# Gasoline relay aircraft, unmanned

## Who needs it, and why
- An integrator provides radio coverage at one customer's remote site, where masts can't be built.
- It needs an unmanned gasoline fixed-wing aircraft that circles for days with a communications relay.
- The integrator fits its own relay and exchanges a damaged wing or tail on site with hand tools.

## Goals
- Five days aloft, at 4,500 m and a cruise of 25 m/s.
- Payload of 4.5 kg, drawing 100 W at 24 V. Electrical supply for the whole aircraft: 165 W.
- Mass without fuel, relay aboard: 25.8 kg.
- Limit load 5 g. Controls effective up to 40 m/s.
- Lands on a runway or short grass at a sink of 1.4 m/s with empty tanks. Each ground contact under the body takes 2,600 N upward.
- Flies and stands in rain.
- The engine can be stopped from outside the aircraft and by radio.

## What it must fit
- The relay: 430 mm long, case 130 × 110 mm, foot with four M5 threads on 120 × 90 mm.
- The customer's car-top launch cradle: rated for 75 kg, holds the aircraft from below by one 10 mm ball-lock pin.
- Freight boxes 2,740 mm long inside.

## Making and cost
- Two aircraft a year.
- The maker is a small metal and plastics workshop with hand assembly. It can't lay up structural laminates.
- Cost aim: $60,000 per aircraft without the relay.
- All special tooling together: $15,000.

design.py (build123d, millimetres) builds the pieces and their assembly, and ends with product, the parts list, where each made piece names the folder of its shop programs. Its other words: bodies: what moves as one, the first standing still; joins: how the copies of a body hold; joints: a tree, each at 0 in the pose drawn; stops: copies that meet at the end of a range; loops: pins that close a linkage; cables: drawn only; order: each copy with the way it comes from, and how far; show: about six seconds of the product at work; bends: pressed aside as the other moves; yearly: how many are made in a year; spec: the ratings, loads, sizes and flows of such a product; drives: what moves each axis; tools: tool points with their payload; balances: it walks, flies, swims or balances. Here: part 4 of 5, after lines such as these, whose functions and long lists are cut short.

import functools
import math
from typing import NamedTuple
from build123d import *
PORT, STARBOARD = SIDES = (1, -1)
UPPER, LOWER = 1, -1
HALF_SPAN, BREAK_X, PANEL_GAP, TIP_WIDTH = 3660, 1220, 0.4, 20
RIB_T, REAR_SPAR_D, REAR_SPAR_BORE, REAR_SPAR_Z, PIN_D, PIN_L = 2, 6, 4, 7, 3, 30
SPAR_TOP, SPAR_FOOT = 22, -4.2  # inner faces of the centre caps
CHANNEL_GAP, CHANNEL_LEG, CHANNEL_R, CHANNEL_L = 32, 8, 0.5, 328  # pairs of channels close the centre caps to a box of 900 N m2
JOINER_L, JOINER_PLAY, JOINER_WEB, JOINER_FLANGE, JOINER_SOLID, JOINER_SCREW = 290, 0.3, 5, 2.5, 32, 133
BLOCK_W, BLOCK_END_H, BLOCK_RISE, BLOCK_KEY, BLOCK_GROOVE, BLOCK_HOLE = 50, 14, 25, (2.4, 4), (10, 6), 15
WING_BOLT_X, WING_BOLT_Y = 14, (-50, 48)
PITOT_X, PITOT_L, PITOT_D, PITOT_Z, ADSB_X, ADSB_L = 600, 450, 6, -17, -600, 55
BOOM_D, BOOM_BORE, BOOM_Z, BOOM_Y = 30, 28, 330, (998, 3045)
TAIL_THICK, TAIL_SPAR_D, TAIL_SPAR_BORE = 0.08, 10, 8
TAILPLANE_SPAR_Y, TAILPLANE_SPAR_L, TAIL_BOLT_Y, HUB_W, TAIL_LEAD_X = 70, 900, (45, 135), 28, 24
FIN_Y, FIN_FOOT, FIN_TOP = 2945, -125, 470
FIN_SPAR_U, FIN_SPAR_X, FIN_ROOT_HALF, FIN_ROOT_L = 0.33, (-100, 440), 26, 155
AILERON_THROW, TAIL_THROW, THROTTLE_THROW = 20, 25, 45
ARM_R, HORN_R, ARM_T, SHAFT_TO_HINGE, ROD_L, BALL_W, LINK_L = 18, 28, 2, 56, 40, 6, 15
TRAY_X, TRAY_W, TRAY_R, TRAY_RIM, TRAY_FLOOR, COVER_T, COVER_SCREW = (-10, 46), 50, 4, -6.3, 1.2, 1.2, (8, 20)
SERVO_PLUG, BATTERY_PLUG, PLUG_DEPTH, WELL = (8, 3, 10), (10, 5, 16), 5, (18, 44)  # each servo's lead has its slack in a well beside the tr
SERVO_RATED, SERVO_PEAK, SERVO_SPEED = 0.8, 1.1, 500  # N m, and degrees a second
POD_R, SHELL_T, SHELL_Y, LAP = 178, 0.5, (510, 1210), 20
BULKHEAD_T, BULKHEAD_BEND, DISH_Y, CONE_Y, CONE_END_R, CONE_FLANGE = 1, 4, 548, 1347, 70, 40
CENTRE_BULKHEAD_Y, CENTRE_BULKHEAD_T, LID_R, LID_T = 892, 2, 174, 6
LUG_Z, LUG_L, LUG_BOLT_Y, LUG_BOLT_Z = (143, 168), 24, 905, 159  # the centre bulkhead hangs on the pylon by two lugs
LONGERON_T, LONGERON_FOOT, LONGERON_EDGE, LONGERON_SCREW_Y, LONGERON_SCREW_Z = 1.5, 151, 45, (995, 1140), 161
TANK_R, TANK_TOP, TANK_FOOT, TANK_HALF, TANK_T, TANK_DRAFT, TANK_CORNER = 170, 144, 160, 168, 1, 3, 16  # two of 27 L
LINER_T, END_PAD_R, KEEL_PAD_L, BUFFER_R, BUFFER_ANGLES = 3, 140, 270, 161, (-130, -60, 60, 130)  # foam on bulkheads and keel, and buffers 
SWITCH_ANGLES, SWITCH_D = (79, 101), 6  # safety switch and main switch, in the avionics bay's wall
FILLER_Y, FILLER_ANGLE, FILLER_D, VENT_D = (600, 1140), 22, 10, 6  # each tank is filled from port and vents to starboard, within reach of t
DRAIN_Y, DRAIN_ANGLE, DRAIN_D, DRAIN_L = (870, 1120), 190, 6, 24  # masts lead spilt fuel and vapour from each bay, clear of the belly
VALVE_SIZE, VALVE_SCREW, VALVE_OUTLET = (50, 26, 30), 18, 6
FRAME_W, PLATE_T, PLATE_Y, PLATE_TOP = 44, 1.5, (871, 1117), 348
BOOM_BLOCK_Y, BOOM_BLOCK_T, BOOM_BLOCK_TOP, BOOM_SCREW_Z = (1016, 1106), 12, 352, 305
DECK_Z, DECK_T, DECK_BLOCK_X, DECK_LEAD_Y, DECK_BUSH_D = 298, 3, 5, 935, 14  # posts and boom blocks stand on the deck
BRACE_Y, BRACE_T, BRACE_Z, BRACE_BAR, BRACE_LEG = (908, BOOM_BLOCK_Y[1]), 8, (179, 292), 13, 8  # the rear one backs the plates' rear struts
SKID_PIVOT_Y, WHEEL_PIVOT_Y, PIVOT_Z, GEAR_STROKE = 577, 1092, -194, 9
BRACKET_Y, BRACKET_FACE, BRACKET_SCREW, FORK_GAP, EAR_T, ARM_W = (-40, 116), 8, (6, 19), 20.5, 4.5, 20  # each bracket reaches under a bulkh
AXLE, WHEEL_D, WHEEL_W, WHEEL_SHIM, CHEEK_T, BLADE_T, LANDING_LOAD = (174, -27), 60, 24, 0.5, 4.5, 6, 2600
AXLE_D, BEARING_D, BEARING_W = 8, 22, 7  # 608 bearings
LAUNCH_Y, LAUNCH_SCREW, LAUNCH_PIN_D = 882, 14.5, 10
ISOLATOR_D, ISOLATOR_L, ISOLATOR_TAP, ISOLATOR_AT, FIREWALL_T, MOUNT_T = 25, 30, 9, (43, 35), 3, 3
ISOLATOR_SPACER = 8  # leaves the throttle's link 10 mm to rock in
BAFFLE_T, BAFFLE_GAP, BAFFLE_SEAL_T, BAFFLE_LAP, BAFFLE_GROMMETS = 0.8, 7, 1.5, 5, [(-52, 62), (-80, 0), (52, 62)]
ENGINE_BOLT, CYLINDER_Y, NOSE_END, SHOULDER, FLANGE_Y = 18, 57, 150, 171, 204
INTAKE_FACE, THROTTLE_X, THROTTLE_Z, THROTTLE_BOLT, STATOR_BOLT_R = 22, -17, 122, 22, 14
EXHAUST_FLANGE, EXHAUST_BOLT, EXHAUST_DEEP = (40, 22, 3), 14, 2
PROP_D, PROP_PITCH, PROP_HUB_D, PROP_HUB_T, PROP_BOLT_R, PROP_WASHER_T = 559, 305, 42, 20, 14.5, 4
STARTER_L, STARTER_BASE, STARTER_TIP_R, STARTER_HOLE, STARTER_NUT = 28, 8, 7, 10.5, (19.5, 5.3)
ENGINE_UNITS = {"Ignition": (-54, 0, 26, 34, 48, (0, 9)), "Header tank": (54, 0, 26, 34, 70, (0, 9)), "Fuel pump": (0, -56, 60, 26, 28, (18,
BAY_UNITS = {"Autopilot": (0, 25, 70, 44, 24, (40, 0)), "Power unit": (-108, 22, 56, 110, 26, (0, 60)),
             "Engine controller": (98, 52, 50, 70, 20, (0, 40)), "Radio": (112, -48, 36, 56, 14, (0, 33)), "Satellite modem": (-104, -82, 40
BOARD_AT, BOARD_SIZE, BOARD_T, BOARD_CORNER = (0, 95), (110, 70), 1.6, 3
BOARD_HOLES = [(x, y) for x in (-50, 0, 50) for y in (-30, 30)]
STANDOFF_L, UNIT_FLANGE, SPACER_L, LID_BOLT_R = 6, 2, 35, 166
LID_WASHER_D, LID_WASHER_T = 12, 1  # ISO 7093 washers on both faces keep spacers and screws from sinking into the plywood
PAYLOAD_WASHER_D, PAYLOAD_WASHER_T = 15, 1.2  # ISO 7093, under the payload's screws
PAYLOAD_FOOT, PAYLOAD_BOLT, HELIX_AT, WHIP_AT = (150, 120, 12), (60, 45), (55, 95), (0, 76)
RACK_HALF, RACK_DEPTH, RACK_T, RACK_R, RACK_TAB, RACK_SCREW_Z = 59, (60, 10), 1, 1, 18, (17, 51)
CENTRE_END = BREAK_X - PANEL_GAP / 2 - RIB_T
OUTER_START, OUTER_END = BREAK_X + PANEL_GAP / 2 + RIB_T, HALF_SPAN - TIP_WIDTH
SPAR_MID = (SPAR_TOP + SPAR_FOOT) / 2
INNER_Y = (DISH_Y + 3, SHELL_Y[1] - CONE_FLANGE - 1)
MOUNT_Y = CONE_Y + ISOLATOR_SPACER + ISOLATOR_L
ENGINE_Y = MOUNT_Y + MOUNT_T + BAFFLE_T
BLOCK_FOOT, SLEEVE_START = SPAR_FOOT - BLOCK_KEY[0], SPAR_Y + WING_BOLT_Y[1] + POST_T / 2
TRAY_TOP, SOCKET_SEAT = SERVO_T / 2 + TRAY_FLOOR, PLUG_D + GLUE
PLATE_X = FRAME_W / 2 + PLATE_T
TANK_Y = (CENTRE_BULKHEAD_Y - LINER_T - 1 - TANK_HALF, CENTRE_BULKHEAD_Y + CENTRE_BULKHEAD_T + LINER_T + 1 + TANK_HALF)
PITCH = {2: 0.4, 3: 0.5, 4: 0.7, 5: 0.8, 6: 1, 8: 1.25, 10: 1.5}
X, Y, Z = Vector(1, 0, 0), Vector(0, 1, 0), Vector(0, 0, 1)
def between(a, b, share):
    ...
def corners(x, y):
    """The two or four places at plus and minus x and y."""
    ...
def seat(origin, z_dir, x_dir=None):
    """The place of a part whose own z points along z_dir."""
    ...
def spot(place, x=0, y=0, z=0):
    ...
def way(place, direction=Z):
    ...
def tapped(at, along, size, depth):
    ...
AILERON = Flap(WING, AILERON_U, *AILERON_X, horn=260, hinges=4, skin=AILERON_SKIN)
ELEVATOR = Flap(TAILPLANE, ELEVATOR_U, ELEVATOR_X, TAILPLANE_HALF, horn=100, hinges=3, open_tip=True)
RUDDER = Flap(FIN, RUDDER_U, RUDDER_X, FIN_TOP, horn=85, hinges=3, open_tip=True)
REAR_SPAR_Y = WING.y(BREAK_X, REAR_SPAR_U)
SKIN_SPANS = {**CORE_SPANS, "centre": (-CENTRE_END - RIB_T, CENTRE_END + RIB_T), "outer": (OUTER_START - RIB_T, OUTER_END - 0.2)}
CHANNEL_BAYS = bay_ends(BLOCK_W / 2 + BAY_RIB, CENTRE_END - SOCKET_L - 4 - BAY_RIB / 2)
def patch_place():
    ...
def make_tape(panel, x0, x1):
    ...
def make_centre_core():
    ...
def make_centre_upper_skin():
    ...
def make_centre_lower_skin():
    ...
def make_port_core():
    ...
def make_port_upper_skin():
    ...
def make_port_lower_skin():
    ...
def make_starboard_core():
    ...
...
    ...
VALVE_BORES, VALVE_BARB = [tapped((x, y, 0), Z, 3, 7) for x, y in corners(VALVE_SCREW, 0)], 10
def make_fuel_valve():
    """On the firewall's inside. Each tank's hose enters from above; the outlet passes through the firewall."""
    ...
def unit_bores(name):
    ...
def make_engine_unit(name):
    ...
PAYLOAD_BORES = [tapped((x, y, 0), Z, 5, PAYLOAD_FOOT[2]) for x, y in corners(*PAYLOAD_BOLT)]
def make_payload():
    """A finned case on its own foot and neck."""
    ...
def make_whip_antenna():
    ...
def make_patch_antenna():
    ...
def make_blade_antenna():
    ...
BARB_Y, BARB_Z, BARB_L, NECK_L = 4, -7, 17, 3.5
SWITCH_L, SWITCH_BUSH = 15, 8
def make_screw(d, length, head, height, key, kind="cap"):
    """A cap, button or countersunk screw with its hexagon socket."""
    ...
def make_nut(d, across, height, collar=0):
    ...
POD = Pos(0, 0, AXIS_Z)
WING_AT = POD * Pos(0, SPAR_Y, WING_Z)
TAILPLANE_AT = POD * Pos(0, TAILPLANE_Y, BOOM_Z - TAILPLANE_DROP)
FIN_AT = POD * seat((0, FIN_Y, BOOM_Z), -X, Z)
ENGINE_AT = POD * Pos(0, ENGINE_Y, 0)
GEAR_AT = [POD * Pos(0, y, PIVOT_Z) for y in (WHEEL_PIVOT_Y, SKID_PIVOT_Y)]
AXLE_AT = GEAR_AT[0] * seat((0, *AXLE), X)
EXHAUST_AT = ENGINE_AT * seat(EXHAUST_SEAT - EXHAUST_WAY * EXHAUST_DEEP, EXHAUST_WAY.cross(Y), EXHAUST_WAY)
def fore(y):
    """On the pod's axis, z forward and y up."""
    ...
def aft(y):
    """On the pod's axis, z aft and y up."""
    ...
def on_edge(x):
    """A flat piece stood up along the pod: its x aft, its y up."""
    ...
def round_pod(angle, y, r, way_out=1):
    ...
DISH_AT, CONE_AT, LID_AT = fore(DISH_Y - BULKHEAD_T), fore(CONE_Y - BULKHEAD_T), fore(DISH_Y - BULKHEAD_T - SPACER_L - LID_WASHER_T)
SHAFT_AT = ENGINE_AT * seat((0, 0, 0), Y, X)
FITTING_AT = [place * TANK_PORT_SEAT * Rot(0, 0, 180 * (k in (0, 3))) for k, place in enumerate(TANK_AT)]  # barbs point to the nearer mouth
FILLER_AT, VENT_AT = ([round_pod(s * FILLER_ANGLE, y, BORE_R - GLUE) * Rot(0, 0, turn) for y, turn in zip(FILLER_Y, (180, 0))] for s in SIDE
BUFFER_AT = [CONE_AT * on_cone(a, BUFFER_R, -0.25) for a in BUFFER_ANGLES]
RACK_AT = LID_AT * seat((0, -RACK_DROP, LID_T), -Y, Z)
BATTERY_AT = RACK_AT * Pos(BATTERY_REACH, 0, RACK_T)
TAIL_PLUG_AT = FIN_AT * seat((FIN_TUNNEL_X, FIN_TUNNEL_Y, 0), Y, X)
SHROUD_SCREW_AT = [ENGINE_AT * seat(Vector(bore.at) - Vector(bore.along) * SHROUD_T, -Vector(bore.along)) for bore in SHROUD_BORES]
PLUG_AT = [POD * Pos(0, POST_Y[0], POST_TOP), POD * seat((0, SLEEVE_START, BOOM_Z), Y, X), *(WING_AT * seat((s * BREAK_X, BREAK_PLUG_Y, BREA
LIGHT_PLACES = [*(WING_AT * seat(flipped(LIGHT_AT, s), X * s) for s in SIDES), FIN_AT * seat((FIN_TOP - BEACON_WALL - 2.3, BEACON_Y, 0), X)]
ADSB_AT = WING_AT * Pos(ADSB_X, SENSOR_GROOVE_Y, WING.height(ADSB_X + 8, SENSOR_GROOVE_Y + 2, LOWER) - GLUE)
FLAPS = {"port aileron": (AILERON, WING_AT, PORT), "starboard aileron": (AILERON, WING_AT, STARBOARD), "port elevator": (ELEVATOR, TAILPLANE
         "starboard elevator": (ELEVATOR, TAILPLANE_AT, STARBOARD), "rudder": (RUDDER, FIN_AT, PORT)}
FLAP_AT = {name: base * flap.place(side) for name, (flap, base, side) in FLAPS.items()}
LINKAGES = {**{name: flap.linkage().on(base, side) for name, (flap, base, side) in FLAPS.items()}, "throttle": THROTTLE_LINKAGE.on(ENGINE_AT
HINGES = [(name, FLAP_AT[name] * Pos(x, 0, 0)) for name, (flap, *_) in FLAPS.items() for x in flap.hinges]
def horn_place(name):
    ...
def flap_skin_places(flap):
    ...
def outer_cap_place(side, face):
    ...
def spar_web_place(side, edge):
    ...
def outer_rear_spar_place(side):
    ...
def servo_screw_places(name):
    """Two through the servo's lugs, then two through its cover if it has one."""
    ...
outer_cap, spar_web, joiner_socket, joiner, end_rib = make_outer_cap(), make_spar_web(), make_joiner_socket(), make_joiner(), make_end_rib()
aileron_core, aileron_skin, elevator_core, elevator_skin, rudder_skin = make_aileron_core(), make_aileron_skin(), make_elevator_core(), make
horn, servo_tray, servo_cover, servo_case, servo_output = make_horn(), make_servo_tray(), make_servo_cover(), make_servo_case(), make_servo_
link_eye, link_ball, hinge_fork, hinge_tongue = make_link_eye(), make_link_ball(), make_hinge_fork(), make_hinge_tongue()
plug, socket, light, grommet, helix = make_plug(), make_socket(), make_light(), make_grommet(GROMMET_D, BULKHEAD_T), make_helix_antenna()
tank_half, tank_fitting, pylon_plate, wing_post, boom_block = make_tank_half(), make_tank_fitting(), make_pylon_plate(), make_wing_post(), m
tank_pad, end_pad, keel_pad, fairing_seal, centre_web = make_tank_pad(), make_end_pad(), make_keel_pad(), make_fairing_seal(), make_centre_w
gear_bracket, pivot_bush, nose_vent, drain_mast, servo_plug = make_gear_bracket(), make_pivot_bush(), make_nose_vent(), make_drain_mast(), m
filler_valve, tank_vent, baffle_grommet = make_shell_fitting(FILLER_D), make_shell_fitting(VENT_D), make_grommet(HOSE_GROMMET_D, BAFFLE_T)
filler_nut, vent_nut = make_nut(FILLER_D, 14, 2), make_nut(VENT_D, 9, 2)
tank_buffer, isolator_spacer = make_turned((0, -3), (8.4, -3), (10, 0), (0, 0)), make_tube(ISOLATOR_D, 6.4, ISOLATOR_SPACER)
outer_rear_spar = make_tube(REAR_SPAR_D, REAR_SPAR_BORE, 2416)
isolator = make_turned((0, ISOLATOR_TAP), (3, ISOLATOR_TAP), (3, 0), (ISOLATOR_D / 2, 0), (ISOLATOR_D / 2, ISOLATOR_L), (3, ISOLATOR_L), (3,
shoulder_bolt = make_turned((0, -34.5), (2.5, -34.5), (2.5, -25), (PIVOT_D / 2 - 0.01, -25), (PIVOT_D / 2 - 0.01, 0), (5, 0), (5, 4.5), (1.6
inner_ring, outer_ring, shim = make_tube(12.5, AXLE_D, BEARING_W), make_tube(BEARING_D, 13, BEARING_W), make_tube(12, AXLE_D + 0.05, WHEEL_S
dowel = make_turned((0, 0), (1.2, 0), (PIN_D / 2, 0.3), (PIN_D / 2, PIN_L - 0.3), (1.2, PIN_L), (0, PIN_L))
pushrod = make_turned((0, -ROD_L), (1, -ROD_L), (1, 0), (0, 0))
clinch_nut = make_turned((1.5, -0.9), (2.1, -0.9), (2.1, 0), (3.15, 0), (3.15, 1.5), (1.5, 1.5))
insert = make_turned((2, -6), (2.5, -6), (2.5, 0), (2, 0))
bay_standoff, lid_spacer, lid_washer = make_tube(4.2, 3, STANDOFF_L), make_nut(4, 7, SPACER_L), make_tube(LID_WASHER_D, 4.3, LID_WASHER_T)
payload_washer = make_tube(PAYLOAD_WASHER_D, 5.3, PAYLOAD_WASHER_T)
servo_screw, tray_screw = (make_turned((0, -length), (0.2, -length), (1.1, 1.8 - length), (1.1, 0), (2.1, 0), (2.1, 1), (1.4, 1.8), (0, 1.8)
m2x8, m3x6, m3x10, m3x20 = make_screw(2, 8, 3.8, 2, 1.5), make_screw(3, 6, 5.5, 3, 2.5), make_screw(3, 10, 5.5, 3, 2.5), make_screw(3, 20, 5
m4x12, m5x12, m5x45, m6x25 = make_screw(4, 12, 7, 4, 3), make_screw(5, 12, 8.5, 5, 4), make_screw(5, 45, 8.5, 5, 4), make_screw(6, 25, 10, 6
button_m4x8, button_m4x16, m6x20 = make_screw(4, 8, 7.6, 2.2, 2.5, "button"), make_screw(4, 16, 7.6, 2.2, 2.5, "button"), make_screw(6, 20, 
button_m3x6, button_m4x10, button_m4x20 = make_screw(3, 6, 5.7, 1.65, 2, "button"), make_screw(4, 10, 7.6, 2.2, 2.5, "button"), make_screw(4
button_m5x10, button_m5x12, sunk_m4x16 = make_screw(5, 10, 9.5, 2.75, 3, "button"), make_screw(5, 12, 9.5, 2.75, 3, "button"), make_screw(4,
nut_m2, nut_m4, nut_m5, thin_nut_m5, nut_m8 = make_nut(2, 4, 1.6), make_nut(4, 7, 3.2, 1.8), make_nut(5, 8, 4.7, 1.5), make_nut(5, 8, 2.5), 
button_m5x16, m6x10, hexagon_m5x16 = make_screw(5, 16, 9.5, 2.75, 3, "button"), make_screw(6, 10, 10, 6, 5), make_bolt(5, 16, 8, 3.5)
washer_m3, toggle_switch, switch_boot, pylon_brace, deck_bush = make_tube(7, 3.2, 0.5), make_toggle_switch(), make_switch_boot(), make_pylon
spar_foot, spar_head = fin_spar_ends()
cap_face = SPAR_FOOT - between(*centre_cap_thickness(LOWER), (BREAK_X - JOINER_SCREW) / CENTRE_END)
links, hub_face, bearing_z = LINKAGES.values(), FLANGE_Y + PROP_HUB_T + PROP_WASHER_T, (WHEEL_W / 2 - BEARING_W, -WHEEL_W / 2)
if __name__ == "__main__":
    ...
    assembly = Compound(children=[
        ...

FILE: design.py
        *[POD * Pos(0, y, KEEL_TOP) * keel_pad for y in (TANK_Y[0], INNER_Y[1] - KEEL_PAD_L / 2)],  # Keel pad
        *[place * tank_buffer for place in BUFFER_AT],  # Tank buffer
        *[place * tank_fitting for place in FITTING_AT],  # Tank fitting
        *[place * Pos(0, 0, -TANK_T - 4) * nut_m8 for place in FITTING_AT],  # Fitting nut
        *[place * filler_valve for place in FILLER_AT],  # Filler valve
        *[place * tank_vent for place in VENT_AT],  # Tank vent
        *[round_pod(FILLER_ANGLE, y, POD_R) * filler_nut for y in FILLER_Y],  # Filler nut
        *[round_pod(-FILLER_ANGLE, y, POD_R) * vent_nut for y in FILLER_Y],  # Vent nut
        *[round_pod(DRAIN_ANGLE, y, POD_R - 0.02) * drain_mast for y in DRAIN_Y],  # Drain mast
        CONE_AT * make_fuel_valve(),  # Fuel valve-1
        *[CONE_AT * seat((x, y, -BULKHEAD_T), -Z) * m3x6 for x, y in corners(VALVE_SCREW, 0)],  # Valve screw

        *[DISH_AT * Pos(x, y, -BULKHEAD_T) * bay_standoff for x, y in BAY_SCREWS],  # Bay standoff
        *[DISH_AT * Pos(x, y, STANDOFF_L - BULKHEAD_T + (BOARD_T if k >= len(BAY_SCREWS) - len(BOARD_HOLES) else UNIT_FLANGE)) * m3x6 for k, (x, y) in enumerate(BAY_SCREWS)],  # Bay screw
        DISH_AT * Pos(*BAY_UNITS["Autopilot"][:2], STANDOFF_L - BULKHEAD_T) * make_bay_unit("Autopilot"),  # Autopilot-1
        DISH_AT * Pos(*BAY_UNITS["Power unit"][:2], STANDOFF_L - BULKHEAD_T) * make_bay_unit("Power unit"),  # Power unit-1
        DISH_AT * Pos(*BAY_UNITS["Engine controller"][:2], STANDOFF_L - BULKHEAD_T) * make_bay_unit("Engine controller"),  # Engine controller-1
        DISH_AT * Pos(*BAY_UNITS["Radio"][:2], STANDOFF_L - BULKHEAD_T) * make_bay_unit("Radio"),  # Radio-1
        DISH_AT * Pos(*BAY_UNITS["Satellite modem"][:2], STANDOFF_L - BULKHEAD_T) * make_bay_unit("Satellite modem"),  # Satellite modem-1
        DISH_AT * Pos(*BOARD_AT, STANDOFF_L - BULKHEAD_T) * make_distribution_board(),  # Distribution board-1
        *[DISH_AT * Pos(x, y, 0) * lid_spacer for x, y in LID_SCREWS],  # Lid spacer
        LID_AT * make_lid(),  # Lid-1
        *[LID_AT * Pos(x, y, z) * lid_washer for z in (LID_T, -LID_WASHER_T) for x, y in LID_SCREWS],  # Lid washer
        *[LID_AT * Pos(x, y, LID_T + LID_WASHER_T) * button_m4x16 for x, y in LID_SCREWS],  # Lid screw
        *[DISH_AT * seat((x, y, -BULKHEAD_T), -Z) * button_m4x16 for x, y in LID_SCREWS],  # Lid screw
        LID_AT * Pos(0, 0, LID_T) * make_payload(),  # Payload-1
        *[LID_AT * Pos(x, y, -PAYLOAD_WASHER_T) * payload_washer for x, y in corners(*PAYLOAD_BOLT)],  # Payload washer
        *[LID_AT * seat((x, y, -PAYLOAD_WASHER_T), -Z) * button_m5x16 for x, y in corners(*PAYLOAD_BOLT)],  # Payload screw
        *[LID_AT * Pos(s * HELIX_AT[0], HELIX_AT[1], LID_T) * helix for s in SIDES],  # Helix antenna
        LID_AT * Pos(*WHIP_AT, LID_T) * make_whip_antenna(),  # Whip antenna-1
        RACK_AT * make_battery_rack(),  # Battery rack-1
        *[RACK_AT * seat((RACK_T, y, z), X) * button_m4x16 for y, z in RACK_SCREWS],  # Rack screw
        *[RACK_AT * seat((-LID_T, y, z), -X) * nut_m4 for y, z in RACK_SCREWS],  # Rack nut
        BATTERY_AT * make_battery(),  # Battery-1
        BATTERY_AT * BATTERY_SOCKET * make_lead_plug(BATTERY_PLUG),  # Battery plug-1
        *[RACK_AT * Pos(x, y, RACK_T + UNIT_FLANGE) * m3x6 for x, y in BATTERY_SCREWS],  # Battery screw
        *[RACK_AT * seat((x, y, 0), -Z) * clinch_nut for x, y in BATTERY_SCREWS],  # Battery nut

        *[POD * on_edge(x) * pylon_plate for x in (FRAME_W / 2, -PLATE_X)],  # Pylon plate
        *[POD * seat((s * (PLATE_X + LONGERON_T), y, LONGERON_SCREW_Z), X * s) * button_m4x10 for s in SIDES for y in LONGERON_SCREW_Y],  # Longeron screw
        *[POD * seat((s * FRAME_W / 2, y, LONGERON_SCREW_Z), -X * s) * nut_m4 for s in SIDES for y in LONGERON_SCREW_Y],  # Longeron nut
        *[POD * seat((s * FRAME_W / 2, LUG_BOLT_Y, LUG_BOLT_Z), -X * s) * hexagon_m5x16 for s in SIDES],  # Lug bolt
        *[POD * seat((s * (LUG_X + CENTRE_BULKHEAD_T), LUG_BOLT_Y, LUG_BOLT_Z), X * s) * nut_m5 for s in SIDES],  # Lug nut
        *[fore(y + BRACE_T / 2) * pylon_brace for y in BRACE_Y],  # Pylon brace
        *[POD * seat((s * PLATE_X, y, z), X * s) * button_m4x10 for s in SIDES for y, z in BRACE_SCREWS],  # Brace screw
        POD * Pos(0, 0, DECK_Z - DECK_T) * make_pylon_deck(),  # Pylon deck-1
        *[POD * Pos(0, y, DECK_Z - DECK_T) * deck_bush for y in DECK_BUSH_Y],  # Deck bush
        *[POD * seat((x, y, DECK_Z - DECK_T), -Z) * button_m4x10 for x, y in DECK_SCREWS],  # Deck screw
        *[POD * Pos(0, y, BOOM_Z) * wing_post for y in POST_Y],  # Wing post
        *[POD * Pos(0, y, BOOM_Z) * boom_block for y in BOOM_BLOCK_Y],  # Boom block
        *[POD * seat((s * PLATE_X, y, z), X * s) * button_m5x10 for s in SIDES for y, z in FRAME_SCREWS],  # Frame screw
        POD * make_pylon_nose(),  # Pylon nose-1
        POD * make_pylon_tail(),  # Pylon tail-1
        *[place * plug for place in PLUG_AT],  # Plug
        *[place * socket for place in PLUG_AT],  # Socket

        *[place * gear_bracket for place in GEAR_AT],  # Gear bracket
        *[place * seat((x, y, BRACKET_FACE), -Z) * sunk_m4x16 for place in GEAR_AT for x, y in BRACKET_SCREWS],  # Belly screw
        *[POD * seat((0, LAUNCH_Y + s * LAUNCH_SCREW, -POD_R - LAUNCH_FLANGE), -Z) * sunk_m4x16 for s in SIDES],  # Belly screw
        POD * Pos(0, LAUNCH_Y, -POD_R - LAUNCH_L) * make_launch_socket(),  # Launch socket-1
        GEAR_AT[0] * on_edge(-ARM_W / 2) * make_stopper(),  # Stopper-1
        GEAR_AT[1] * on_edge(-ARM_W / 2) * make_skid_stopper(),  # Skid stopper-1
        GEAR_AT[0] * make_wheel_arm(),  # Wheel arm-1
        GEAR_AT[1] * make_skid(),  # Skid-1
        *[place * seat((-BUSH_L / 2, 0, 0), X) * pivot_bush for place in GEAR_AT],  # Pivot bush
        *[place * seat((BRACKET_W / 2, 0, 0), X) * shoulder_bolt for place in GEAR_AT],  # Pivot bolt
        *[place * seat((-BRACKET_W / 2, 0, 0), -X) * thin_nut_m5 for place in GEAR_AT],  # Pivot nut
        AXLE_AT * seat((0, 0, -WHEEL_FORK_W / 2), -Z) * make_nut(AXLE_D, 13, 6.8, 2.4),  # Axle nut-1
        AXLE_AT * Pos(0, 0, WHEEL_FORK_W / 2) * make_screw(AXLE_D, 45, 14, 4.4, 5, "button"),  # Axle-1
        AXLE_AT * make_wheel(),  # Wheel-1
        *[AXLE_AT * Pos(0, 0, z) * outer_ring for z in bearing_z],  # Bearing outer ring
        *[AXLE_AT * Pos(0, 0, z) * inner_ring for z in bearing_z],  # Bearing inner ring
        AXLE_AT * Pos(0, 0, -bearing_z[0]) * make_tube(12, AXLE_D + 0.05, 2 * bearing_z[0]),  # Wheel spacer-1
        *[AXLE_AT * Pos(0, 0, z) * shim for z in (WHEEL_W / 2, -WHEEL_SLOT / 2)],  # Wheel shim

        *[aft(CONE_Y) * Pos(x, z, 0) * isolator_spacer for x, z in corners(*ISOLATOR_AT)],  # Isolator spacer
        *[aft(CONE_Y + ISOLATOR_SPACER) * Pos(x, z, 0) * isolator for x, z in corners(*ISOLATOR_AT)],  # Isolator
        *[CONE_AT * Pos(x, z, FIREWALL_T) * m6x20 for x, z in corners(*ISOLATOR_AT)],  # Firewall screw
        *[aft(ENGINE_Y) * Pos(x, z, 0) * m6x10 for x, z in corners(*ISOLATOR_AT)],  # Mount screw
        *[fore(MOUNT_Y) * Pos(x, z, 0) * m5x12 for x, z in corners(ENGINE_BOLT, ENGINE_BOLT)],  # Engine screw
        fore(MOUNT_Y + MOUNT_T) * make_engine_plate(),  # Engine plate-1
        fore(ENGINE_Y) * make_baffle(),  # Baffle-1
        fore(ENGINE_Y - BAFFLE_T) * make_baffle_seal(),  # Baffle seal-1
        *[fore(ENGINE_Y - BAFFLE_T) * Pos(*at) * baffle_grommet for at in BAFFLE_GROMMETS],  # Baffle grommet
        ENGINE_AT * seat((0, 0, SHROUD_TOP), -Z, Y) * make_shroud(),  # Shroud-1
        *[place * button_m4x8 for place in SHROUD_SCREW_AT],  # Shroud screw
        ENGINE_AT * make_engine(),  # Engine-1
        SHAFT_AT * make_crankshaft(),  # Crankshaft-1
        SHAFT_AT * Pos(0, 0, NOSE_END) * make_alternator_stator(),  # Alternator stator-1
        *[ENGINE_AT * seat((x, NOSE_END + STATOR_T - 4, z), Y) * m3x20 for x, z in STATOR_BOLTS],  # Stator screw
        SHAFT_AT * Pos(0, 0, NOSE_END) * make_alternator_rotor(),  # Alternator rotor-1
        SHAFT_AT * Pos(0, 0, FLANGE_Y) * make_propeller(),  # Propeller-1
        SHAFT_AT * seat((0, 0, hub_face), -Z, X) * make_propeller_washer(),  # Propeller washer-1
        SHAFT_AT * Pos(0, 0, hub_face) * make_nut(10, 16, 5),  # Propeller nut-1
        SHAFT_AT * seat((0, 0, hub_face + STARTER_L), -Z, X) * make_starter_cone(),  # Starter cone-1
        *[SHAFT_AT * Pos(x, y, hub_face + STARTER_BASE) * m5x45 for x, y in PROP_BOLTS],  # Propeller screw
        ENGINE_AT * Pos(0, THROTTLE_Y, THROTTLE_Z) * make_throttle_body(),  # Throttle body-1
        ENGINE_AT * seat((0, THROTTLE_Y, THROTTLE_Z), Y, X) * make_throttle_valve(),  # Throttle valve-1
        *[ENGINE_AT * seat((s * THROTTLE_BOLT, INTAKE_FACE - 4, THROTTLE_Z), -Y) * m4x12 for s in SIDES],  # Throttle screw
        SHAFT_AT * Pos(ENGINE_UNITS["Ignition"][0], -ENGINE_UNITS["Ignition"][1]) * make_engine_unit("Ignition"),  # Ignition-1
        SHAFT_AT * Pos(ENGINE_UNITS["Header tank"][0], -ENGINE_UNITS["Header tank"][1]) * make_engine_unit("Header tank"),  # Header tank-1
        SHAFT_AT * Pos(ENGINE_UNITS["Fuel pump"][0], -ENGINE_UNITS["Fuel pump"][1]) * make_engine_unit("Fuel pump"),  # Fuel pump-1
        *[fore(MOUNT_Y) * Pos(x, z, 0) * m3x10 for x, z in UNIT_SCREWS],  # Unit screw
        EXHAUST_AT * make_exhaust_pipe(),  # Exhaust pipe-1
        ENGINE_AT * EXHAUST_FACE * make_exhaust_flange(),  # Exhaust flange-1
        *[ENGINE_AT * EXHAUST_FACE * Pos(s * EXHAUST_BOLT, 0, EXHAUST_FLANGE[2]) * m4x12 for s in SIDES],  # Exhaust screw

        WING_AT * make_centre_core(),  # Centre core-1
        WING_AT * make_centre_upper_skin(),  # Centre upper skin-1
        WING_AT * make_centre_lower_skin(),  # Centre lower skin-1
        WING_AT * make_tape("centre", *SKIN_SPANS["centre"]),  # Centre tape-1
        WING_AT * Pos(0, 0, SPAR_TOP) * make_centre_upper_cap(),  # Centre upper cap-1
        WING_AT * seat((0, 0, SPAR_FOOT), -Z, X) * make_centre_lower_cap(),  # Centre lower cap-1
        WING_AT * seat((-1217, REAR_SPAR_Y, REAR_SPAR_Z), X) * make_tube(REAR_SPAR_D, REAR_SPAR_BORE, 2434),  # Centre rear spar-1
        *[WING_AT * seat((s * sum(ends) / 2, k * CHANNEL_GAP / 2, SPAR_MID), -Y * k, X) * centre_web for s in SIDES for ends in CHANNEL_BAYS for k in (1, -1)],  # Centre web
        WING_AT * Pos(0, 0, BLOCK_FOOT) * make_wing_block(),  # Wing block-1
        *[WING_AT * Pos(s * WING_BOLT_X, y, BLOCK_FOOT + BLOCK_END_H) * m6x25 for s in SIDES for y in WING_BOLT_Y],  # Wing bolt
        WING_AT * Pos(PITOT_X, 0, PITOT_Z) * make_pitot_mount(),  # Pitot mount-1
        WING_AT * seat((PITOT_X, PITOT_SEAT, PITOT_Z), -Y) * make_turned((1, 0), (PITOT_D / 2, 0), (PITOT_D / 2, PITOT_L - 8), (1.4, PITOT_L), (1, PITOT_L)),  # Pitot probe-1
        ADSB_AT * make_blade_antenna(),  # Transponder antenna-1
        WING_AT * make_port_core(),  # Port core-1
        WING_AT * make_port_upper_skin(),  # Port upper skin-1
        WING_AT * make_port_lower_skin(),  # Port lower skin-1
        WING_AT * make_tape("outer", *SKIN_SPANS["outer"]),  # Port tape-1
        WING_AT * make_port_tip(),  # Port tip-1
        WING_AT * make_starboard_core(),  # Starboard core-1
        WING_AT * make_starboard_upper_skin(),  # Starboard upper skin-1
        WING_AT * make_starboard_lower_skin(),  # Starboard lower skin-1
        WING_AT * make_tape("outer", *(-x for x in SKIN_SPANS["outer"][::-1])),  # Starboard tape-1
        WING_AT * make_starboard_tip(),  # Starboard tip-1
        *[outer_cap_place(s, face) * outer_cap for s in SIDES for face in (UPPER, LOWER)],  # Outer cap
        *[spar_web_place(s, edge) * spar_web for s in SIDES for edge in (1, -1)],  # Spar web
        *[outer_rear_spar_place(s) * outer_rear_spar for s in SIDES],  # Outer rear spar
        *[WING_AT * seat((s * x, 0, SPAR_MID), Z, X * s * k) * joiner_socket for x, k in ((CENTRE_END, -1), (OUTER_START, 1)) for s in SIDES],  # Joiner socket
        *[WING_AT * on_edge(s * x - RIB_T / 2) * end_rib for x in (CENTRE_END + RIB_T / 2, OUTER_START - RIB_T / 2) for s in SIDES],  # End rib
        *[WING_AT * seat((s * BREAK_X, 0, SPAR_MID), Z, X * s) * joiner for s in SIDES],  # Joiner
        *[WING_AT * seat((s * (BREAK_X - JOINER_SCREW), 0, cap_face), -Z) * button_m5x12 for s in SIDES],  # Joiner screw
        *[WING_AT * seat((s * (BREAK_X + PIN_L / 2), REAR_SPAR_Y, REAR_SPAR_Z), -X * s) * dowel for s in SIDES],  # Locating pin
        LIGHT_PLACES[0] * light,  # Red light-1
        LIGHT_PLACES[2] * light,  # Red light-2
        LIGHT_PLACES[1] * light,  # Green light-1
        *[FLAP_AT[name] * aileron_core for name in ("port aileron", "starboard aileron")],  # Aileron core
        *[place * aileron_skin for place in flap_skin_places(AILERON)],  # Aileron skin

        aft(SLEEVE_START) * Pos(0, BOOM_Z, 0) * make_boom(),  # Boom-1
        aft(SLEEVE_START) * Pos(0, BOOM_Z, 0) * make_boom_sleeve(),  # Boom sleeve-1
        POD * seat((PLATE_X, BOOM_BLOCK_Y[0], BOOM_Z), X) * make_screw(4, 45, 7, 4, 3),  # Boom pin-1
        TAILPLANE_AT * make_tail_saddle(),  # Tail saddle-1

        *[TAILPLANE_AT * seat((0, y, INSERT_Z - 6), -Z) * insert for y in TAIL_BOLT_Y],  # Saddle insert
        *[TAILPLANE_AT * seat((0, y, TAIL_SCREW_Z), -Z) * button_m4x20 for y in TAIL_BOLT_Y],  # Tailplane screw
        TAILPLANE_AT * make_tailplane_core(),  # Tailplane core-1
        TAILPLANE_AT * make_tailplane_upper_skin(),  # Tailplane upper skin-1
        TAILPLANE_AT * make_tailplane_lower_skin(),  # Tailplane lower skin-1
        TAILPLANE_AT * make_tape("tailplane", *SKIN_SPANS["tailplane"]),  # Tailplane tape-1
        TAILPLANE_AT * make_tailplane_hub(),  # Tailplane hub-1
        TAILPLANE_AT * seat((-TAILPLANE_SPAR_L / 2, TAILPLANE_SPAR_Y, 0), X) * make_tube(TAIL_SPAR_D, TAIL_SPAR_BORE, TAILPLANE_SPAR_L),  # Tailplane spar-1
        *[FLAP_AT[name] * elevator_core for name in ("port elevator", "starboard elevator")],  # Elevator core
        *[place * elevator_skin for place in flap_skin_places(ELEVATOR)],  # Elevator skin
        FIN_AT * make_fin_core(),  # Fin core-1
        FIN_AT * make_fin_port_skin(),  # Fin port skin-1
        FIN_AT * make_fin_starboard_skin(),  # Fin starboard skin-1
        FIN_AT * make_tape("fin", FIN_ROOT_HALF + 0.3, FIN_TOP),  # Fin tape-1
        FIN_AT * make_tape("fin", FIN_FOOT, -FIN_ROOT_HALF - 0.3),  # Fin foot tape-1
        TAIL_PLUG_AT * make_tail_socket(),  # Tail socket-1
        TAIL_PLUG_AT * make_tail_plug(),  # Tail plug-1
        FIN_AT * make_fin_root(),  # Fin root-1
        FIN_AT * seat(spar_foot, spar_head - spar_foot) * make_tube(TAIL_SPAR_D, TAIL_SPAR_BORE, 565),  # Fin spar-1
        FIN_AT * patch_place() * make_patch_antenna(),  # Patch antenna-1
        FLAP_AT["rudder"] * make_rudder_core(),  # Rudder core-1
        *[place * rudder_skin for place in flap_skin_places(RUDDER)],  # Rudder skin

        *[place * hinge_fork for _, place in HINGES],  # Hinge fork
        *[place * hinge_tongue for _, place in HINGES],  # Hinge tongue
        *[horn_place(name) * horn for name in FLAPS],  # Horn
        *[link.tray() * servo_tray for link in links],  # Servo tray
        *[LINKAGES[name].tray() * Pos(0, 0, TRAY_RIM) * servo_cover for name in FLAPS],  # Servo cover
        *[link.case() * servo_case for link in links],  # Servo case
        *[link.output() * servo_output for link in links],  # Servo output
        *[link.plug() * servo_plug for link in links],  # Servo plug
        *[place * servo_screw for name in LINKAGES for place in servo_screw_places(name)],  # Servo screw
        *[LINKAGES["throttle"].tray() * Pos(COVER_SCREW[0], s * COVER_SCREW[1], TRAY_TOP + MOUNT_T) * tray_screw for s in SIDES],  # Tray screw
        *[seat(between(*link.eyes(), 0.5) - link.rod_way() * ROD_L / 2, -link.rod_way()) * pushrod for link in links],  # Pushrod
        *[seat(eye + link.rod_way() * k * LINK_L, link.rod_way() * k) * nut_m2 for link in links for eye, k in zip(link.eyes(), (1, -1))],  # Link nut
        *[seat(eye, link.inward, link.rod_way() * k) * link_eye for link in links for eye, k in zip(link.eyes(), (1, -1))],  # Link eye
        *[seat(eye, link.inward) * link_ball for link in links for eye in link.eyes()],  # Link ball
        *[seat(eye - link.inward * BALL_W / 2, -link.inward) * m2x8 for link in links for eye in link.eyes()],  # Link screw
    ])


# ---------------------------------------------------------------- The product

def copies(name, *numbers):
    return [f"{name}-{n}" for n in numbers]


def run(name, first, last):
    return copies(name, *range(first, last + 1))


def made(material, finish, *names, **more):
    return {name: {"folder": name.lower().replace(" ", "_"), "material": material, "finish": finish, **more} for name in names}


def bought(what, grams, finish, material, bores=(), **more):
    threads = [bore.thread() for bore in bores] + more.pop("threads", [])
    return {"bought": what, "grams": grams, "finish": finish, "material": material, **({"threads": threads} if threads else {}), **more}


def male(d, start, end, pitch=None):
    return {"male": True, "d": d, "pitch": pitch or PITCH[d], "from": start, "to": end}


def panel_thread(d, height):
    return {"male": False, "d": d, "pitch": 0.75, "from": [0, 0, 0], "to": [0, 0, height]}


def tapped_in(bores):
    return [bore.thread() for bore in bores if bore.tap]


CARBON, ARAMID, NOSE_COLOUR, ALUMINIUM = "#232120 plastic", "#b8902c plastic", "#dc8f28 plastic", "aluminium"
ANODISED = "anodised aluminium"  # aluminium that carries load through glue is anodised and left unsealed
ENGINE_NAME = "70 cm3 single-cylinder four-stroke engine, 4 kW at 7000 rpm, with speed and head temperature sensors"
ALTERNATOR_NAME, THROTTLE_NAME = "frameless alternator 36 V 250 W with Hall sensors", "throttle body 16 mm with injector, air filter and manifold sensor"
SERVO_NAME, LINK_NAME, HINGE_NAME = "wing servo 30 x 10 x 35, 7.4 V, 1.1 N m, steel gears, magnetic encoder", "ball link M2", "pin hinge 4 x 28"

PIECES = {
    **made("foam", "#d9d2b8 plastic", "Centre core", "Port core", "Starboard core"),
    **made("foam", CARBON, "Aileron core"),
    **made("foam", ARAMID, "Tailplane core", "Elevator core", "Fin core", "Rudder core"),
    **made("PC", CARBON, "Centre upper skin", "Centre lower skin", "Port upper skin", "Port lower skin", "Starboard upper skin", "Starboard lower skin"),
    **made("PPSU", CARBON, "Engine fairing"),
    **made("PC", ARAMID, "Tailplane upper skin", "Tailplane lower skin", "Elevator skin", "Fin port skin", "Fin starboard skin", "Rudder skin"),
    **made("PC", NOSE_COLOUR, "Nose fairing"),
    **made("HDPE", "#e8e6da plastic", "Tank half"),
    **made("foam", "dark grey plastic", "Tank pad", "End pad", "Keel pad", "Fairing seal"),
    **made("rubber FKM", "black rubber", "Baffle seal"),
    **made("PA12", CARBON, "Port tip", "Starboard tip", "Pitot mount", "Pylon nose", "Pylon tail", "Servo tray", "Servo cover"),
    **made("PA12", ARAMID, "Tailplane hub", "Tail saddle", "Fin root"),
    **made("aluminium 7075-T6", ALUMINIUM, "Pylon plate", "Pylon deck", "Engine plate"),
    **made("aluminium 7075-T6", ANODISED, "Centre upper cap", "Centre lower cap", "Outer cap", "Spar web", "Wing block", "Boom sleeve"),
    **made("aluminium 7075-T6", ANODISED, "Joiner", threads=tapped_in(JOINER_BORES)),
    **made("aluminium 7075-T6", "black anodised aluminium", "Gear bracket", "Wheel arm", "Skid"),
    **made("aluminium 6061-T6", ALUMINIUM, "Firewall ring", "Propeller washer", "Starter cone"),
    **made("aluminium 6061-T6", ANODISED, "Joiner socket", "End rib"),
    **made("aluminium 6061-T6", ALUMINIUM, "Wing post", threads=tapped_in(POST_BORES)),
    **made("aluminium 6061-T6", ALUMINIUM, "Boom block", threads=tapped_in(BOOM_BLOCK_BORES)),
    **made("aluminium 6061-T6", ANODISED, "Horn", threads=tapped_in(HORN_BORES)),
    **made("aluminium 5052-H32", "#232428 paint", "Shell", "Aileron skin"),
    **made("aluminium 5052-H32", ALUMINIUM, "Front bulkhead"),
    **made("aluminium 5052-H32", ANODISED, "Rear bulkhead"),
    **made("aluminium 5052-H32", ALUMINIUM, "Battery rack", "Baffle", "Shroud"),
    **made("aluminium 5052-H32", ANODISED, "Port longeron", "Starboard longeron", "Centre bulkhead", "Centre web"),
    **made("aluminium 7075-T6", ANODISED, "Keel", threads=tapped_in(KEEL_BORES)),
    **made("aluminium 6061-T6", ALUMINIUM, "Pylon brace", threads=tapped_in(BRACE_BORES)),
    **made("plywood", "plywood", "Lid"),
    **made("phosphor bronze", "bronze", "Pivot bush"),
    **made("rubber NR", "black rubber", "Stopper", "Skid stopper"),
    **made("stainless steel 303", "stainless steel", "Launch socket"),
    **made("stainless steel 304", "blackened steel", "Exhaust pipe", "Exhaust flange"),
    **made("FR4", "green plastic", "Distribution board"),
    **made("aluminium 7075-T6", ANODISED, "Gear frame", threads=tapped_in(GEAR_FRAME_BORES)),
    **made("aluminium 7075-T6", ANODISED, "Pylon frame", threads=tapped_in(PYLON_FRAME_BORES)),
    "Engine": bought(ENGINE_NAME, 2050, ALUMINIUM, "aluminium", ENGINE_BORES),
    "Crankshaft": bought(ENGINE_NAME, 250, "steel", "steel", threads=[male(10, [0, 0, FLANGE_Y + PROP_HUB_T], [0, 0, SHAFT_END])]),
    "Alternator stator": bought(ALTERNATOR_NAME, 200, "copper", "steel"),
    "Alternator rotor": bought(ALTERNATOR_NAME, 220, "black anodised aluminium", "aluminium", ROTOR_BORES),
    "Throttle body": bought(THROTTLE_NAME, 110, ALUMINIUM, "aluminium"),
    "Throttle valve": bought(THROTTLE_NAME, 7, "brass", "brass", [lever_bore(THROTTLE_X)]),
    "Propeller": bought("carbon pusher propeller 22 x 12 in, without screw holes", 150, CARBON, "carbon fibre"),
    "Ignition": bought("ignition module 7.4 V 5 W", 95, "steel", "aluminium", unit_bores("Ignition")),
    "Header tank": bought("header tank 3 bar with 10 micron fuel filter, float air bleed and level switch", 75, ALUMINIUM, "aluminium", unit_bores("Header tank")),
    "Fuel pump": bought("self-priming fuel pump 7.4 V 8 W, 3 bar, with regulator", 90, ALUMINIUM, "aluminium", unit_bores("Fuel pump")),
    "Isolator": bought("silicone isolator 25 x 30, 70 Shore A, M6 inserts", 30, "black rubber", "silicone", [tapped((0, 0, 0), Z, 6, ISOLATOR_TAP), tapped((0, 0, ISOLATOR_L), -Z, 6, ISOLATOR_TAP)]),
    "Tank fitting": bought("bulkhead elbow M8 for 3 mm hose, with FKM seal", 4, ALUMINIUM, "aluminium", threads=[male(8, [0, 0, 0], [0, 0, -7])]),
    "Filler valve": bought("self-closing fuel filler valve M10 x 0.75 with two barbs", 6, ALUMINIUM, "aluminium", threads=[male(FILLER_D, [0, 0, 0], [0, 0, NECK_L], 0.75)]),
    "Tank vent": bought("fuel vent M6 x 0.75 with two barbs and a roll-over valve", 5, ALUMINIUM, "aluminium", threads=[male(VENT_D, [0, 0, 0], [0, 0, NECK_L], 0.75)]),
    "Filler nut": bought("panel nut M10 x 0.75", 0.5, "black anodised aluminium", "aluminium", threads=[panel_thread(FILLER_D, 2)]),
    "Vent nut": bought("panel nut M6 x 0.75", 0.2, "black anodised aluminium", "aluminium", threads=[panel_thread(VENT_D, 2)]),
    "Drain mast": bought("drain mast 6 x 24", 0.8, ALUMINIUM, "aluminium"),
    "Fuel valve": bought("twin solenoid fuel valve 7.4 V 2 W, shut without power, potted coils", 70, ALUMINIUM, "aluminium", VALVE_BORES),
    "Isolator spacer": bought("round spacer 25 x 6.4 x 8", 10, ALUMINIUM, "aluminium"),
    "Nose vent": bought("louvred vent 32 mm with gauze", 1, NOSE_COLOUR, "ABS"),
    **{name: bought("sealed locking toggle switch 28 V 4 A, IP67, M6 x 0.75", 5, "steel", "steel", threads=[male(SWITCH_D, [0, 0, 0], [0, 0, SWITCH_BUSH], 0.75)]) for name in ("Safety switch", "Main switch")},
    "Switch boot": bought("toggle switch boot with moulded-in nut M6 x 0.75", 1, "black rubber", "silicone", threads=[panel_thread(SWITCH_D, 4)]),
    "Autopilot": bought("autopilot 5 V 4 W with inertial unit, satellite receiver and transponder", 220, "#b03020 plastic", "aluminium"),
    "Battery": bought("lithium-ion battery pack in a hard case, 6S2P 22.2 V 7 Ah, with 20 A fuse, protection and thermistor", 680, "#2a4a9a plastic", "ABS"),
    "Power unit": bought("power management unit 250 W: active rectifier that also drives the alternator, charger, switch input, fused 24 V, 7.4 V and 5 V outputs", 290, "black anodised aluminium", "aluminium"),
    "Engine controller": bought("fuel injection controller 7.4 V 3 W", 90, ALUMINIUM, "aluminium"),
    "Radio": bought("UHF radio 5 V 4 W with relay output", 45, "grey plastic", "aluminium"),
    "Satellite modem": bought("satellite modem 5 V 2 W", 50, "grey plastic", "aluminium"),
    "Payload": bought("communications relay 24 V 100 W, with its fan and mounting foot", 4500, "grey paint", "aluminium", PAYLOAD_BORES),
    "Helix antenna": bought("helix antenna, L band", 25, "black plastic", "ABS"),
    "Whip antenna": bought("stub antenna, UHF", 15, "black plastic", "ABS"),
    "Patch antenna": bought("patch antenna 100 x 64", 30, "copper", "FR4"),
    "Transponder antenna": bought("ADS-B blade antenna", 12, "black plastic", "ABS"),
    "Pitot probe": bought("pitot-static probe 6 x 450 with pressure sensor", 25, CARBON, "carbon fibre"),
    "Plug": bought("keyed blind-mate plug 12 mm without latch, floating insert, 12 poles and coax", 6, "black plastic", "PA6"),
    "Socket": bought("keyed blind-mate socket 12 mm without latch, floating insert, 12 poles and coax", 6, "black plastic", "PA6"),
    "Tail plug": bought("sealed keyed cable plug 7 mm, 6 poles", 1, "black plastic", "PA6"),
    "Tail socket": bought("sealed keyed cable socket 7 mm, 6 poles", 1, "black plastic", "PA6"),
    "Servo plug": bought("keyed servo plug, 3 poles", 0.4, "black plastic", "PA6"),
    "Battery plug": bought("keyed battery plug 30 A, 2 poles and thermistor pair", 2, "yellow plastic", "PA6"),
    "Grommet": bought("rubber grommet 20 x 16", 2, "black rubber", "rubber NBR"),
    "Hose grommet": bought("rubber grommet 10 x 6 for 2 mm sheet", 0.6, "black rubber", "rubber NBR"),
    "Baffle grommet": bought("FKM grommet 10 x 6 for 1 mm sheet", 0.7, "black rubber", "rubber FKM"),
    **{f"{name} tape": bought(f"glass tape 25 x {length}, laid in resin", grams, finish, "glass fibre", flexible=True) for name, length, grams, finish in (
        ("Centre", 2440, 15, CARBON), ("Port", 2420, 14, CARBON), ("Starboard", 2420, 14, CARBON), ("Tailplane", 940, 5, ARAMID), ("Fin", 490, 2.5, ARAMID), ("Fin foot", 110, 0.6, ARAMID))},
    "Deck bush": bought("open cable bush 14 x 10 for 3 mm sheet", 0.4, "black plastic", "PA6"),
    "Servo case": bought(SERVO_NAME, 26, "black anodised aluminium", "aluminium"),
    "Servo output": bought(SERVO_NAME, 4, "#b03020 paint", "aluminium", [lever_bore()]),
    "Link eye": bought(LINK_NAME, 0.5, "black plastic", "PA6", LINK_BORES),
    "Link ball": bought(LINK_NAME, 0.7, "brass", "brass"),
    "Hinge fork": bought(HINGE_NAME, 0.3, "white plastic", "PA6"),
    "Hinge tongue": bought(HINGE_NAME, 0.3, "white plastic", "PA6"),
    "Boom": bought("roll-wrapped high-modulus carbon tube 30 x 28 x 2047, 200 GPa, with a glass ply at its root", 292, CARBON, "carbon fibre"),
    "Centre rear spar": bought("carbon tube 6 x 4 x 2434", 59, CARBON, "carbon fibre"),
    "Outer rear spar": bought("carbon tube 6 x 4 x 2416", 58, CARBON, "carbon fibre"),
    "Tailplane spar": bought("carbon tube 10 x 8 x 900", 39, CARBON, "carbon fibre"),
    "Fin spar": bought("carbon tube 10 x 8 x 565", 25, CARBON, "carbon fibre"),
    "Wheel": bought("polyurethane wheel 60 x 24 on a nylon hub, for 608 bearings", 55, "black plastic", "PA6"),
    "Lid spacer": bought("hexagon spacer M4 x 35, tapped through", 3, ALUMINIUM, "aluminium", [tapped((0, 0, 0), Z, 4, SPACER_L)]),
    "Lid washer": bought("large washer ISO 7093, 4.3 x 12 x 1", 0.8, "stainless steel", "stainless steel"),
    "Payload washer": bought("large washer ISO 7093, 5.3 x 15 x 1.2", 1.5, "stainless steel", "stainless steel"),
    "Wheel shim": bought("shim ring 8 x 12 x 0.5", 0.2, "steel", "steel"),
    "Wheel spacer": bought("bearing spacer 8 x 12 x 10", 1.7, ALUMINIUM, "aluminium"),
    "Pivot bolt": bought("shoulder screw 6 x 25, M5, with locking patch", 10, "blackened steel", "steel", threads=[male(5, [0, 0, -25], [0, 0, -34.5])]),
    "Red light": {"bought": "LED 5", "finish": "red plastic"},
    "Green light": {"bought": "LED 5", "finish": "green plastic"},
    # Machine screws without a lock nut are set with thread locker
    **{name: {"bought": size} for name, size in {
        "Bearing inner ring": "BEARING 608", "Bearing outer ring": "BEARING 608", "Locating pin": "ISO2338 3x30", "Pushrod": "ROD M2x40", "Tank buffer": "FOOT 20x3",
        "Bulkhead screw": "ISO7380 M3x6", "Bulkhead nut": "CLINCH M3", "Valve screw": "ISO4762 M3x6", "Rack screw": "ISO7380 M4x16", "Rack nut": "ISO10511 M4",
        "Battery screw": "ISO4762 M3x6", "Battery nut": "CLINCH M3", "Firewall screw": "ISO4762 M6x20", "Shroud screw": "ISO7380 M4x8", "Pylon frame screw": "ISO7380 M4x10",
        "Fairing screw": "ISO7380 M3x6", "Fairing nut": "CLINCH M3", "Bay standoff": "STANDOFF M3x6", "Bay screw": "ISO4762 M3x6",
        "Fairing spacer": "ISO7089 M3", "Lug bolt": "ISO4017 M5x16", "Lug nut": "ISO7040 M5", "Brace screw": "ISO7380 M4x10", "Deck screw": "ISO7380 M4x10", "Engine screw": "ISO4762 M5x12",
        "Lid screw": "ISO7380 M4x16", "Payload screw": "ISO7380 M5x16", "Longeron screw": "ISO7380 M4x10", "Longeron nut": "ISO10511 M4", "Frame screw": "ISO7380 M5x10",
        "Belly screw": "ISO10642 M4x16", "Pivot nut": "ISO4035 M5", "Axle nut": "ISO7040 M8", "Axle": "ISO7380 M8x45", "Mount screw": "ISO4762 M6x10", "Stator screw": "ISO4762 M3x20",
        "Propeller screw": "ISO4762 M5x45", "Propeller nut": "ISO4035 M10", "Throttle screw": "ISO4762 M4x12", "Unit screw": "ISO4762 M3x10", "Exhaust screw": "ISO4762 M4x12",
        "Fitting nut": "ISO4035 M8", "Wing bolt": "ISO4762 M6x25", "Joiner screw": "ISO7380 M5x12", "Boom pin": "ISO4762 M4x45", "Saddle insert": "INSERT M4x6",
        "Tailplane screw": "ISO7380 M4x20", "Servo screw": "TAPPING 2.2x6.5", "Tray screw": "TAPPING 2.2x9.5", "Link screw": "ISO4762 M2x8", "Link nut": "ISO4032 M2"}.items()},
}

NUMBER = {name: k + 1 for k, name in enumerate(LINKAGES)}
FLAP_PARTS = {"port aileron": ("Aileron", 1), "starboard aileron": ("Aileron", 2), "port elevator": ("Elevator", 1), "starboard elevator": ("Elevator", 2), "rudder": ("Rudder", 1)}
CARRIER = {"port aileron": "Port core-1", "starboard aileron": "Starboard core-1", "port elevator": "Tailplane core-1", "starboard elevator": "Tailplane core-1", "rudder": "Fin core-1"}


def hinge_numbers(name):
    return [k + 1 for k, (flap, _) in enumerate(HINGES) if flap == name]


def flap_copies(name):
    """Core, both skins and horn."""
    kind, n = FLAP_PARTS[name]
    return [f"{kind} core-{n}", *copies(f"{kind} skin", 2 * n - 1, 2 * n), f"Horn-{NUMBER[name]}"]


BODIES = {"airframe": ["Shell-1"],
          "propeller": ["Crankshaft-1", "Alternator rotor-1", "Propeller-1", "Propeller washer-1", "Propeller nut-1", "Starter cone-1", *run("Propeller screw", 1, 4)],
          "wheel arm": ["Wheel arm-1", "Pivot bush-1", "Axle-1", "Axle nut-1", *run("Bearing inner ring", 1, 2), "Wheel spacer-1", *run("Wheel shim", 1, 2)],
          "wheel": ["Wheel-1", *run("Bearing outer ring", 1, 2)], "skid": ["Skid-1", "Pivot bush-2"]}


def hinge(name, on, at, axis, **more):
    return {"name": name, "type": "hinge", "on": on, "moves": name, "at": list(at), "axis": list(axis), **more}


JOINTS = [hinge("propeller", "airframe", spot(SHAFT_AT, z=NOSE_END - 30), Y), hinge("wheel arm", "airframe", GEAR_AT[0].position, X, range=[0, GEAR_STROKE]),
          hinge("wheel", "wheel arm", AXLE_AT.position, X), hinge("skid", "airframe", GEAR_AT[1].position, X, range=[0, GEAR_STROKE])]
# A starter's cup on the cone starts the engine. For landing the engine is stopped, and the power unit drives the alternator as a motor,
# which turns the propeller level and holds it there by its Hall sensors
LOOPS, DRIVES = [], [{"joint": "propeller", "by": ["Engine-1", "Crankshaft-1"], "rated": 5.5, "peak": 6, "speed": 42000, "brake": False}]
for name, link in LINKAGES.items():
    n, axis, ratio = NUMBER[name], link.aft.cross(link.up), link.horn / ARM_R
    throw = THROTTLE_THROW if name == "throttle" else AILERON_THROW if "aileron" in name else TAIL_THROW
    moved = ["Throttle valve-1"] if name == "throttle" else flap_copies(name) + copies("Hinge tongue", *hinge_numbers(name))
    BODIES[name] = [*moved, f"Link ball-{2 * n}", f"Link screw-{2 * n}"]
    BODIES[f"{name} servo"] = [f"Servo output-{n}", f"Link ball-{2 * n - 1}", f"Link screw-{2 * n - 1}"]
    BODIES[f"{name} rod"] = [f"Pushrod-{n}", *copies("Link eye", 2 * n - 1, 2 * n), *copies("Link nut", 2 * n - 1, 2 * n)]
    JOINTS += [hinge(name, "airframe", link.pivot, axis, range=[-throw, throw]), hinge(f"{name} servo", "airframe", link.shaft, axis), hinge(f"{name} rod", f"{name} servo", link.eyes()[0], axis)]
    LOOPS.append({"between": [f"{name} rod", name], "at": list(link.eyes()[1]), "axis": list(axis)})
    DRIVES.append({"joint": name, "by": [f"Servo case-{n}", f"Servo output-{n}"], "brake": False,
                   "rated": round(SERVO_RATED * ratio, 2), "peak": round(SERVO_PEAK * ratio, 2), "speed": round(SERVO_SPEED / ratio)})


def joined(how, base, *others):
    return [[other, base, how] for other in others]


OUTER_PANELS = {"Port": (1, "Red light-1"), "Starboard": (2, "Green light-1")}
FIN_SKINS, WEB_COUNT = ("Fin port skin-1", "Fin starboard skin-1"), 4 * len(CHANNEL_BAYS)
JOINS = [
    *joined("glue", "Shell-1", "Keel-1", "Port longeron-1", "Starboard longeron-1", "Centre bulkhead-1", "Pylon nose-1", "Pylon tail-1"),
    *joined("glue", "Shell-1", *run("Drain mast", 1, 2), *run("Fairing seal", 1, 2), *run("Tank pad", 1, 8)),
    *joined("glue", "Keel-1", *run("Keel pad", 1, 2)),
    *joined("glue", "Front bulkhead-1", "End pad-1"), *joined("glue", "Centre bulkhead-1", *run("End pad", 2, 3)), *joined("glue", "Rear bulkhead-1", "Gear frame-1", "Pylon frame-1", *run("Tank buffer", 1, 4)),
    *joined("glue", "Nose fairing-1", *run("Nose vent", 1, 3)), *joined("glue", "Baffle-1", "Baffle seal-1"), *joined("weld", "Exhaust pipe-1", "Exhaust flange-1"),
    *joined("glue", "Centre bulkhead-1", "Keel-1", "Port longeron-1", "Starboard longeron-1"),
    # Standoffs and nuts are self-clinching: the sheet flows into their undercut
    *joined("press", "Front bulkhead-1", *run("Bay standoff", 1, len(BAY_SCREWS)), *run("Fairing nut", 1, 8), *run("Bulkhead nut", 1, 8)),
    *joined("press", "Rear bulkhead-1", *run("Fairing nut", 9, 14), *run("Bulkhead nut", 9, 16)), *joined("press", "Battery rack-1", *run("Battery nut", 1, 4)),
    # The leads' plugs grip by their contacts and a detent
    *joined("press", "Battery-1", "Battery plug-1"), *joined("press", "Tail socket-1", "Tail plug-1"), *([f"Servo plug-{n}", f"Servo case-{n}", "press"] for n in NUMBER.values()),
    *joined("glue", "Lid-1", *run("Lid washer", 1, 24), *run("Helix antenna", 1, 2), "Whip antenna-1"), *joined("glue", "Pylon deck-1", *run("Deck bush", 1, 2)),
    *joined("weld", "Tank half-1", "Tank half-2"), *joined("weld", "Tank half-3", "Tank half-4"),  # hot-plate welds, with each half in a nest
    *joined("glue", "Wing post-1", "Plug-1"), *joined("glue", "Wing post-2", "Plug-2"), *joined("glue", "Wing block-1", "Socket-1", "Centre upper cap-1", "Centre lower cap-1", "Centre core-1"),
    *joined("glue", "Gear bracket-1", "Stopper-1"), *joined("glue", "Gear bracket-2", "Skid stopper-1"),
    *joined("press", "Wheel arm-1", "Pivot bush-1"), *joined("press", "Skid-1", "Pivot bush-2"), *joined("press", "Wheel-1", *run("Bearing outer ring", 1, 2)),
    *joined("glue", "Centre core-1", "Centre upper skin-1", "Centre lower skin-1", "Centre upper cap-1", "Centre lower cap-1", "Centre rear spar-1", *run("End rib", 1, 2)),
    *(join for cap in ("Centre upper cap-1", "Centre lower cap-1") for join in joined("glue", cap, *run("Joiner socket", 1, 2), *run("Centre web", 1, WEB_COUNT))),
    *joined("glue", "Centre lower skin-1", "Pitot mount-1", "Transponder antenna-1"), *joined("glue", "Pitot mount-1", "Pitot probe-1"),
    *joined("glue", "Boom-1", "Boom sleeve-1", "Tail saddle-1", "Fin root-1"), *joined("glue", "Boom sleeve-1", "Socket-2"),
    *joined("press", "Tail saddle-1", *run("Saddle insert", 1, 2)),  # knurled, and melted in
    *joined("glue", "Tailplane core-1", "Tailplane upper skin-1", "Tailplane lower skin-1", "Tailplane hub-1", "Tailplane spar-1"), *joined("glue", "Tailplane hub-1", "Tailplane spar-1"),
    *joined("glue", "Fin core-1", "Fin port skin-1", "Fin starboard skin-1", "Fin root-1", "Fin spar-1", "Patch antenna-1", "Red light-2"), *joined("glue", "Fin root-1", "Fin spar-1", "Tail socket-1"),
]
for tape, (upper, lower) in {**{name: (f"{name} upper skin-1", f"{name} lower skin-1") for name in ("Centre", "Port", "Starboard", "Tailplane")}, "Fin": FIN_SKINS}.items():
    JOINS += [*joined("glue", upper, lower), *joined("glue", f"{tape} tape-1", upper, lower)]
JOINS += joined("glue", "Fin foot tape-1", *FIN_SKINS)
for name, (n, lamp) in OUTER_PANELS.items():
    caps = copies("Outer cap", 2 * n - 1, 2 * n)
    JOINS += [*joined("glue", f"{name} core-1", f"{name} upper skin-1", f"{name} lower skin-1", f"{name} tip-1", *caps, f"Outer rear spar-{n}", f"End rib-{n + 2}"),
              *joined("glue", f"Joiner socket-{n + 2}", *caps, f"Joiner-{n}"), *joined("glue", f"End rib-{n + 2}", f"Locating pin-{n}", f"Plug-{n + 2}"),
              *joined("glue", f"End rib-{n}", f"Socket-{n + 2}"), *joined("glue", f"{name} tip-1", lamp),
              *(join for base in (*caps, f"{name} core-1") for join in joined("glue", base, *copies("Spar web", 2 * n - 1, 2 * n)))]
for name in FLAPS:
    JOINS += [*joined("glue", *flap_copies(name), *copies("Hinge tongue", *hinge_numbers(name))),
              *joined("glue", CARRIER[name], f"Servo tray-{NUMBER[name]}", *copies("Hinge fork", *hinge_numbers(name)))]


def put(what, direction=None, travel=40):
    return {"put": what if isinstance(what, list) else [what], **({"from": list(direction), "travel": travel} if direction else {})}


def group(name, *steps):
    return {"group": name, "steps": list(steps)}


def servo_steps(name):
    """The servo is plugged in, then goes into its tray, and its cover over it."""
    n, down = NUMBER[name], -LINKAGES[name].up
    steps = [group(f"{name} servo", put([f"Servo case-{n}", f"Servo output-{n}"]), put(f"Servo plug-{n}", LINKAGES[name].inward, 10)),
             put(f"@{name} servo", down), put(run("Servo screw", 4 * n - 3, 4 * n - 2), down)]
    return steps + [put(f"Servo cover-{n}", down), put(run("Servo screw", 4 * n - 1, 4 * n), down)] * (name in FLAPS)


def pushrod_steps(name):
    n, link = NUMBER[name], LINKAGES[name]
    ends = [put(what, link.rod_way() * s, 20) for k, s in ((2 * n - 1, -1), (2 * n, 1)) for what in (f"Link nut-{k}", [f"Link eye-{k}", f"Link ball-{k}"])]
    return [group(f"{name} pushrod", put(f"Pushrod-{n}"), *ends), put(f"@{name} pushrod", link.arm, 60), put(copies("Link screw", 2 * n - 1, 2 * n), -link.inward, 12)]


def flap_steps(name):
    (body, upper, lower, lever_plate), place = flap_copies(name), FLAP_AT[name]
    pins = [put([f"Hinge tongue-{k}", f"Hinge fork-{k}"], way(place, -Y), 20) for k in hinge_numbers(name)]
    return [group(name, put(body), put(upper, way(place)), put(lower, way(place, -Z)), put(lever_plate, LINKAGES[name].arm), *pins),
            put(f"@{name}", way(place, Y), 120), *pushrod_steps(name)]


def outer_panel_steps(name, side):
    (n, lamp), inboard = OUTER_PANELS[name], -X * side
    return [group(f"{name} tip", put(f"{name} tip-1"), put(lamp, inboard)),
            group(f"{name} panel", put(f"{name} core-1"), put(f"Outer cap-{2 * n}", -Z), put(f"Joiner socket-{n + 2}", Z), put(f"Outer cap-{2 * n - 1}", Z), put(f"Outer rear spar-{n}", Z),
                  put(copies("Spar web", 2 * n - 1, 2 * n), -Z),
                  put(f"End rib-{n + 2}", inboard), put([f"Locating pin-{n}", f"Plug-{n + 2}"], inboard), put(f"Joiner-{n}", inboard, 160), put(f"Servo tray-{n}", -Z),
                  put(f"{name} lower skin-1", -Z), put(f"{name} upper skin-1", Z), put(f"{name} tape-1", -Y), put(f"@{name} tip", -inboard), *servo_steps(f"{name.lower()} aileron")),
            put(f"@{name} panel", -inboard, 160), put(f"Joiner screw-{n}", -Z), *flap_steps(f"{name.lower()} aileron")]
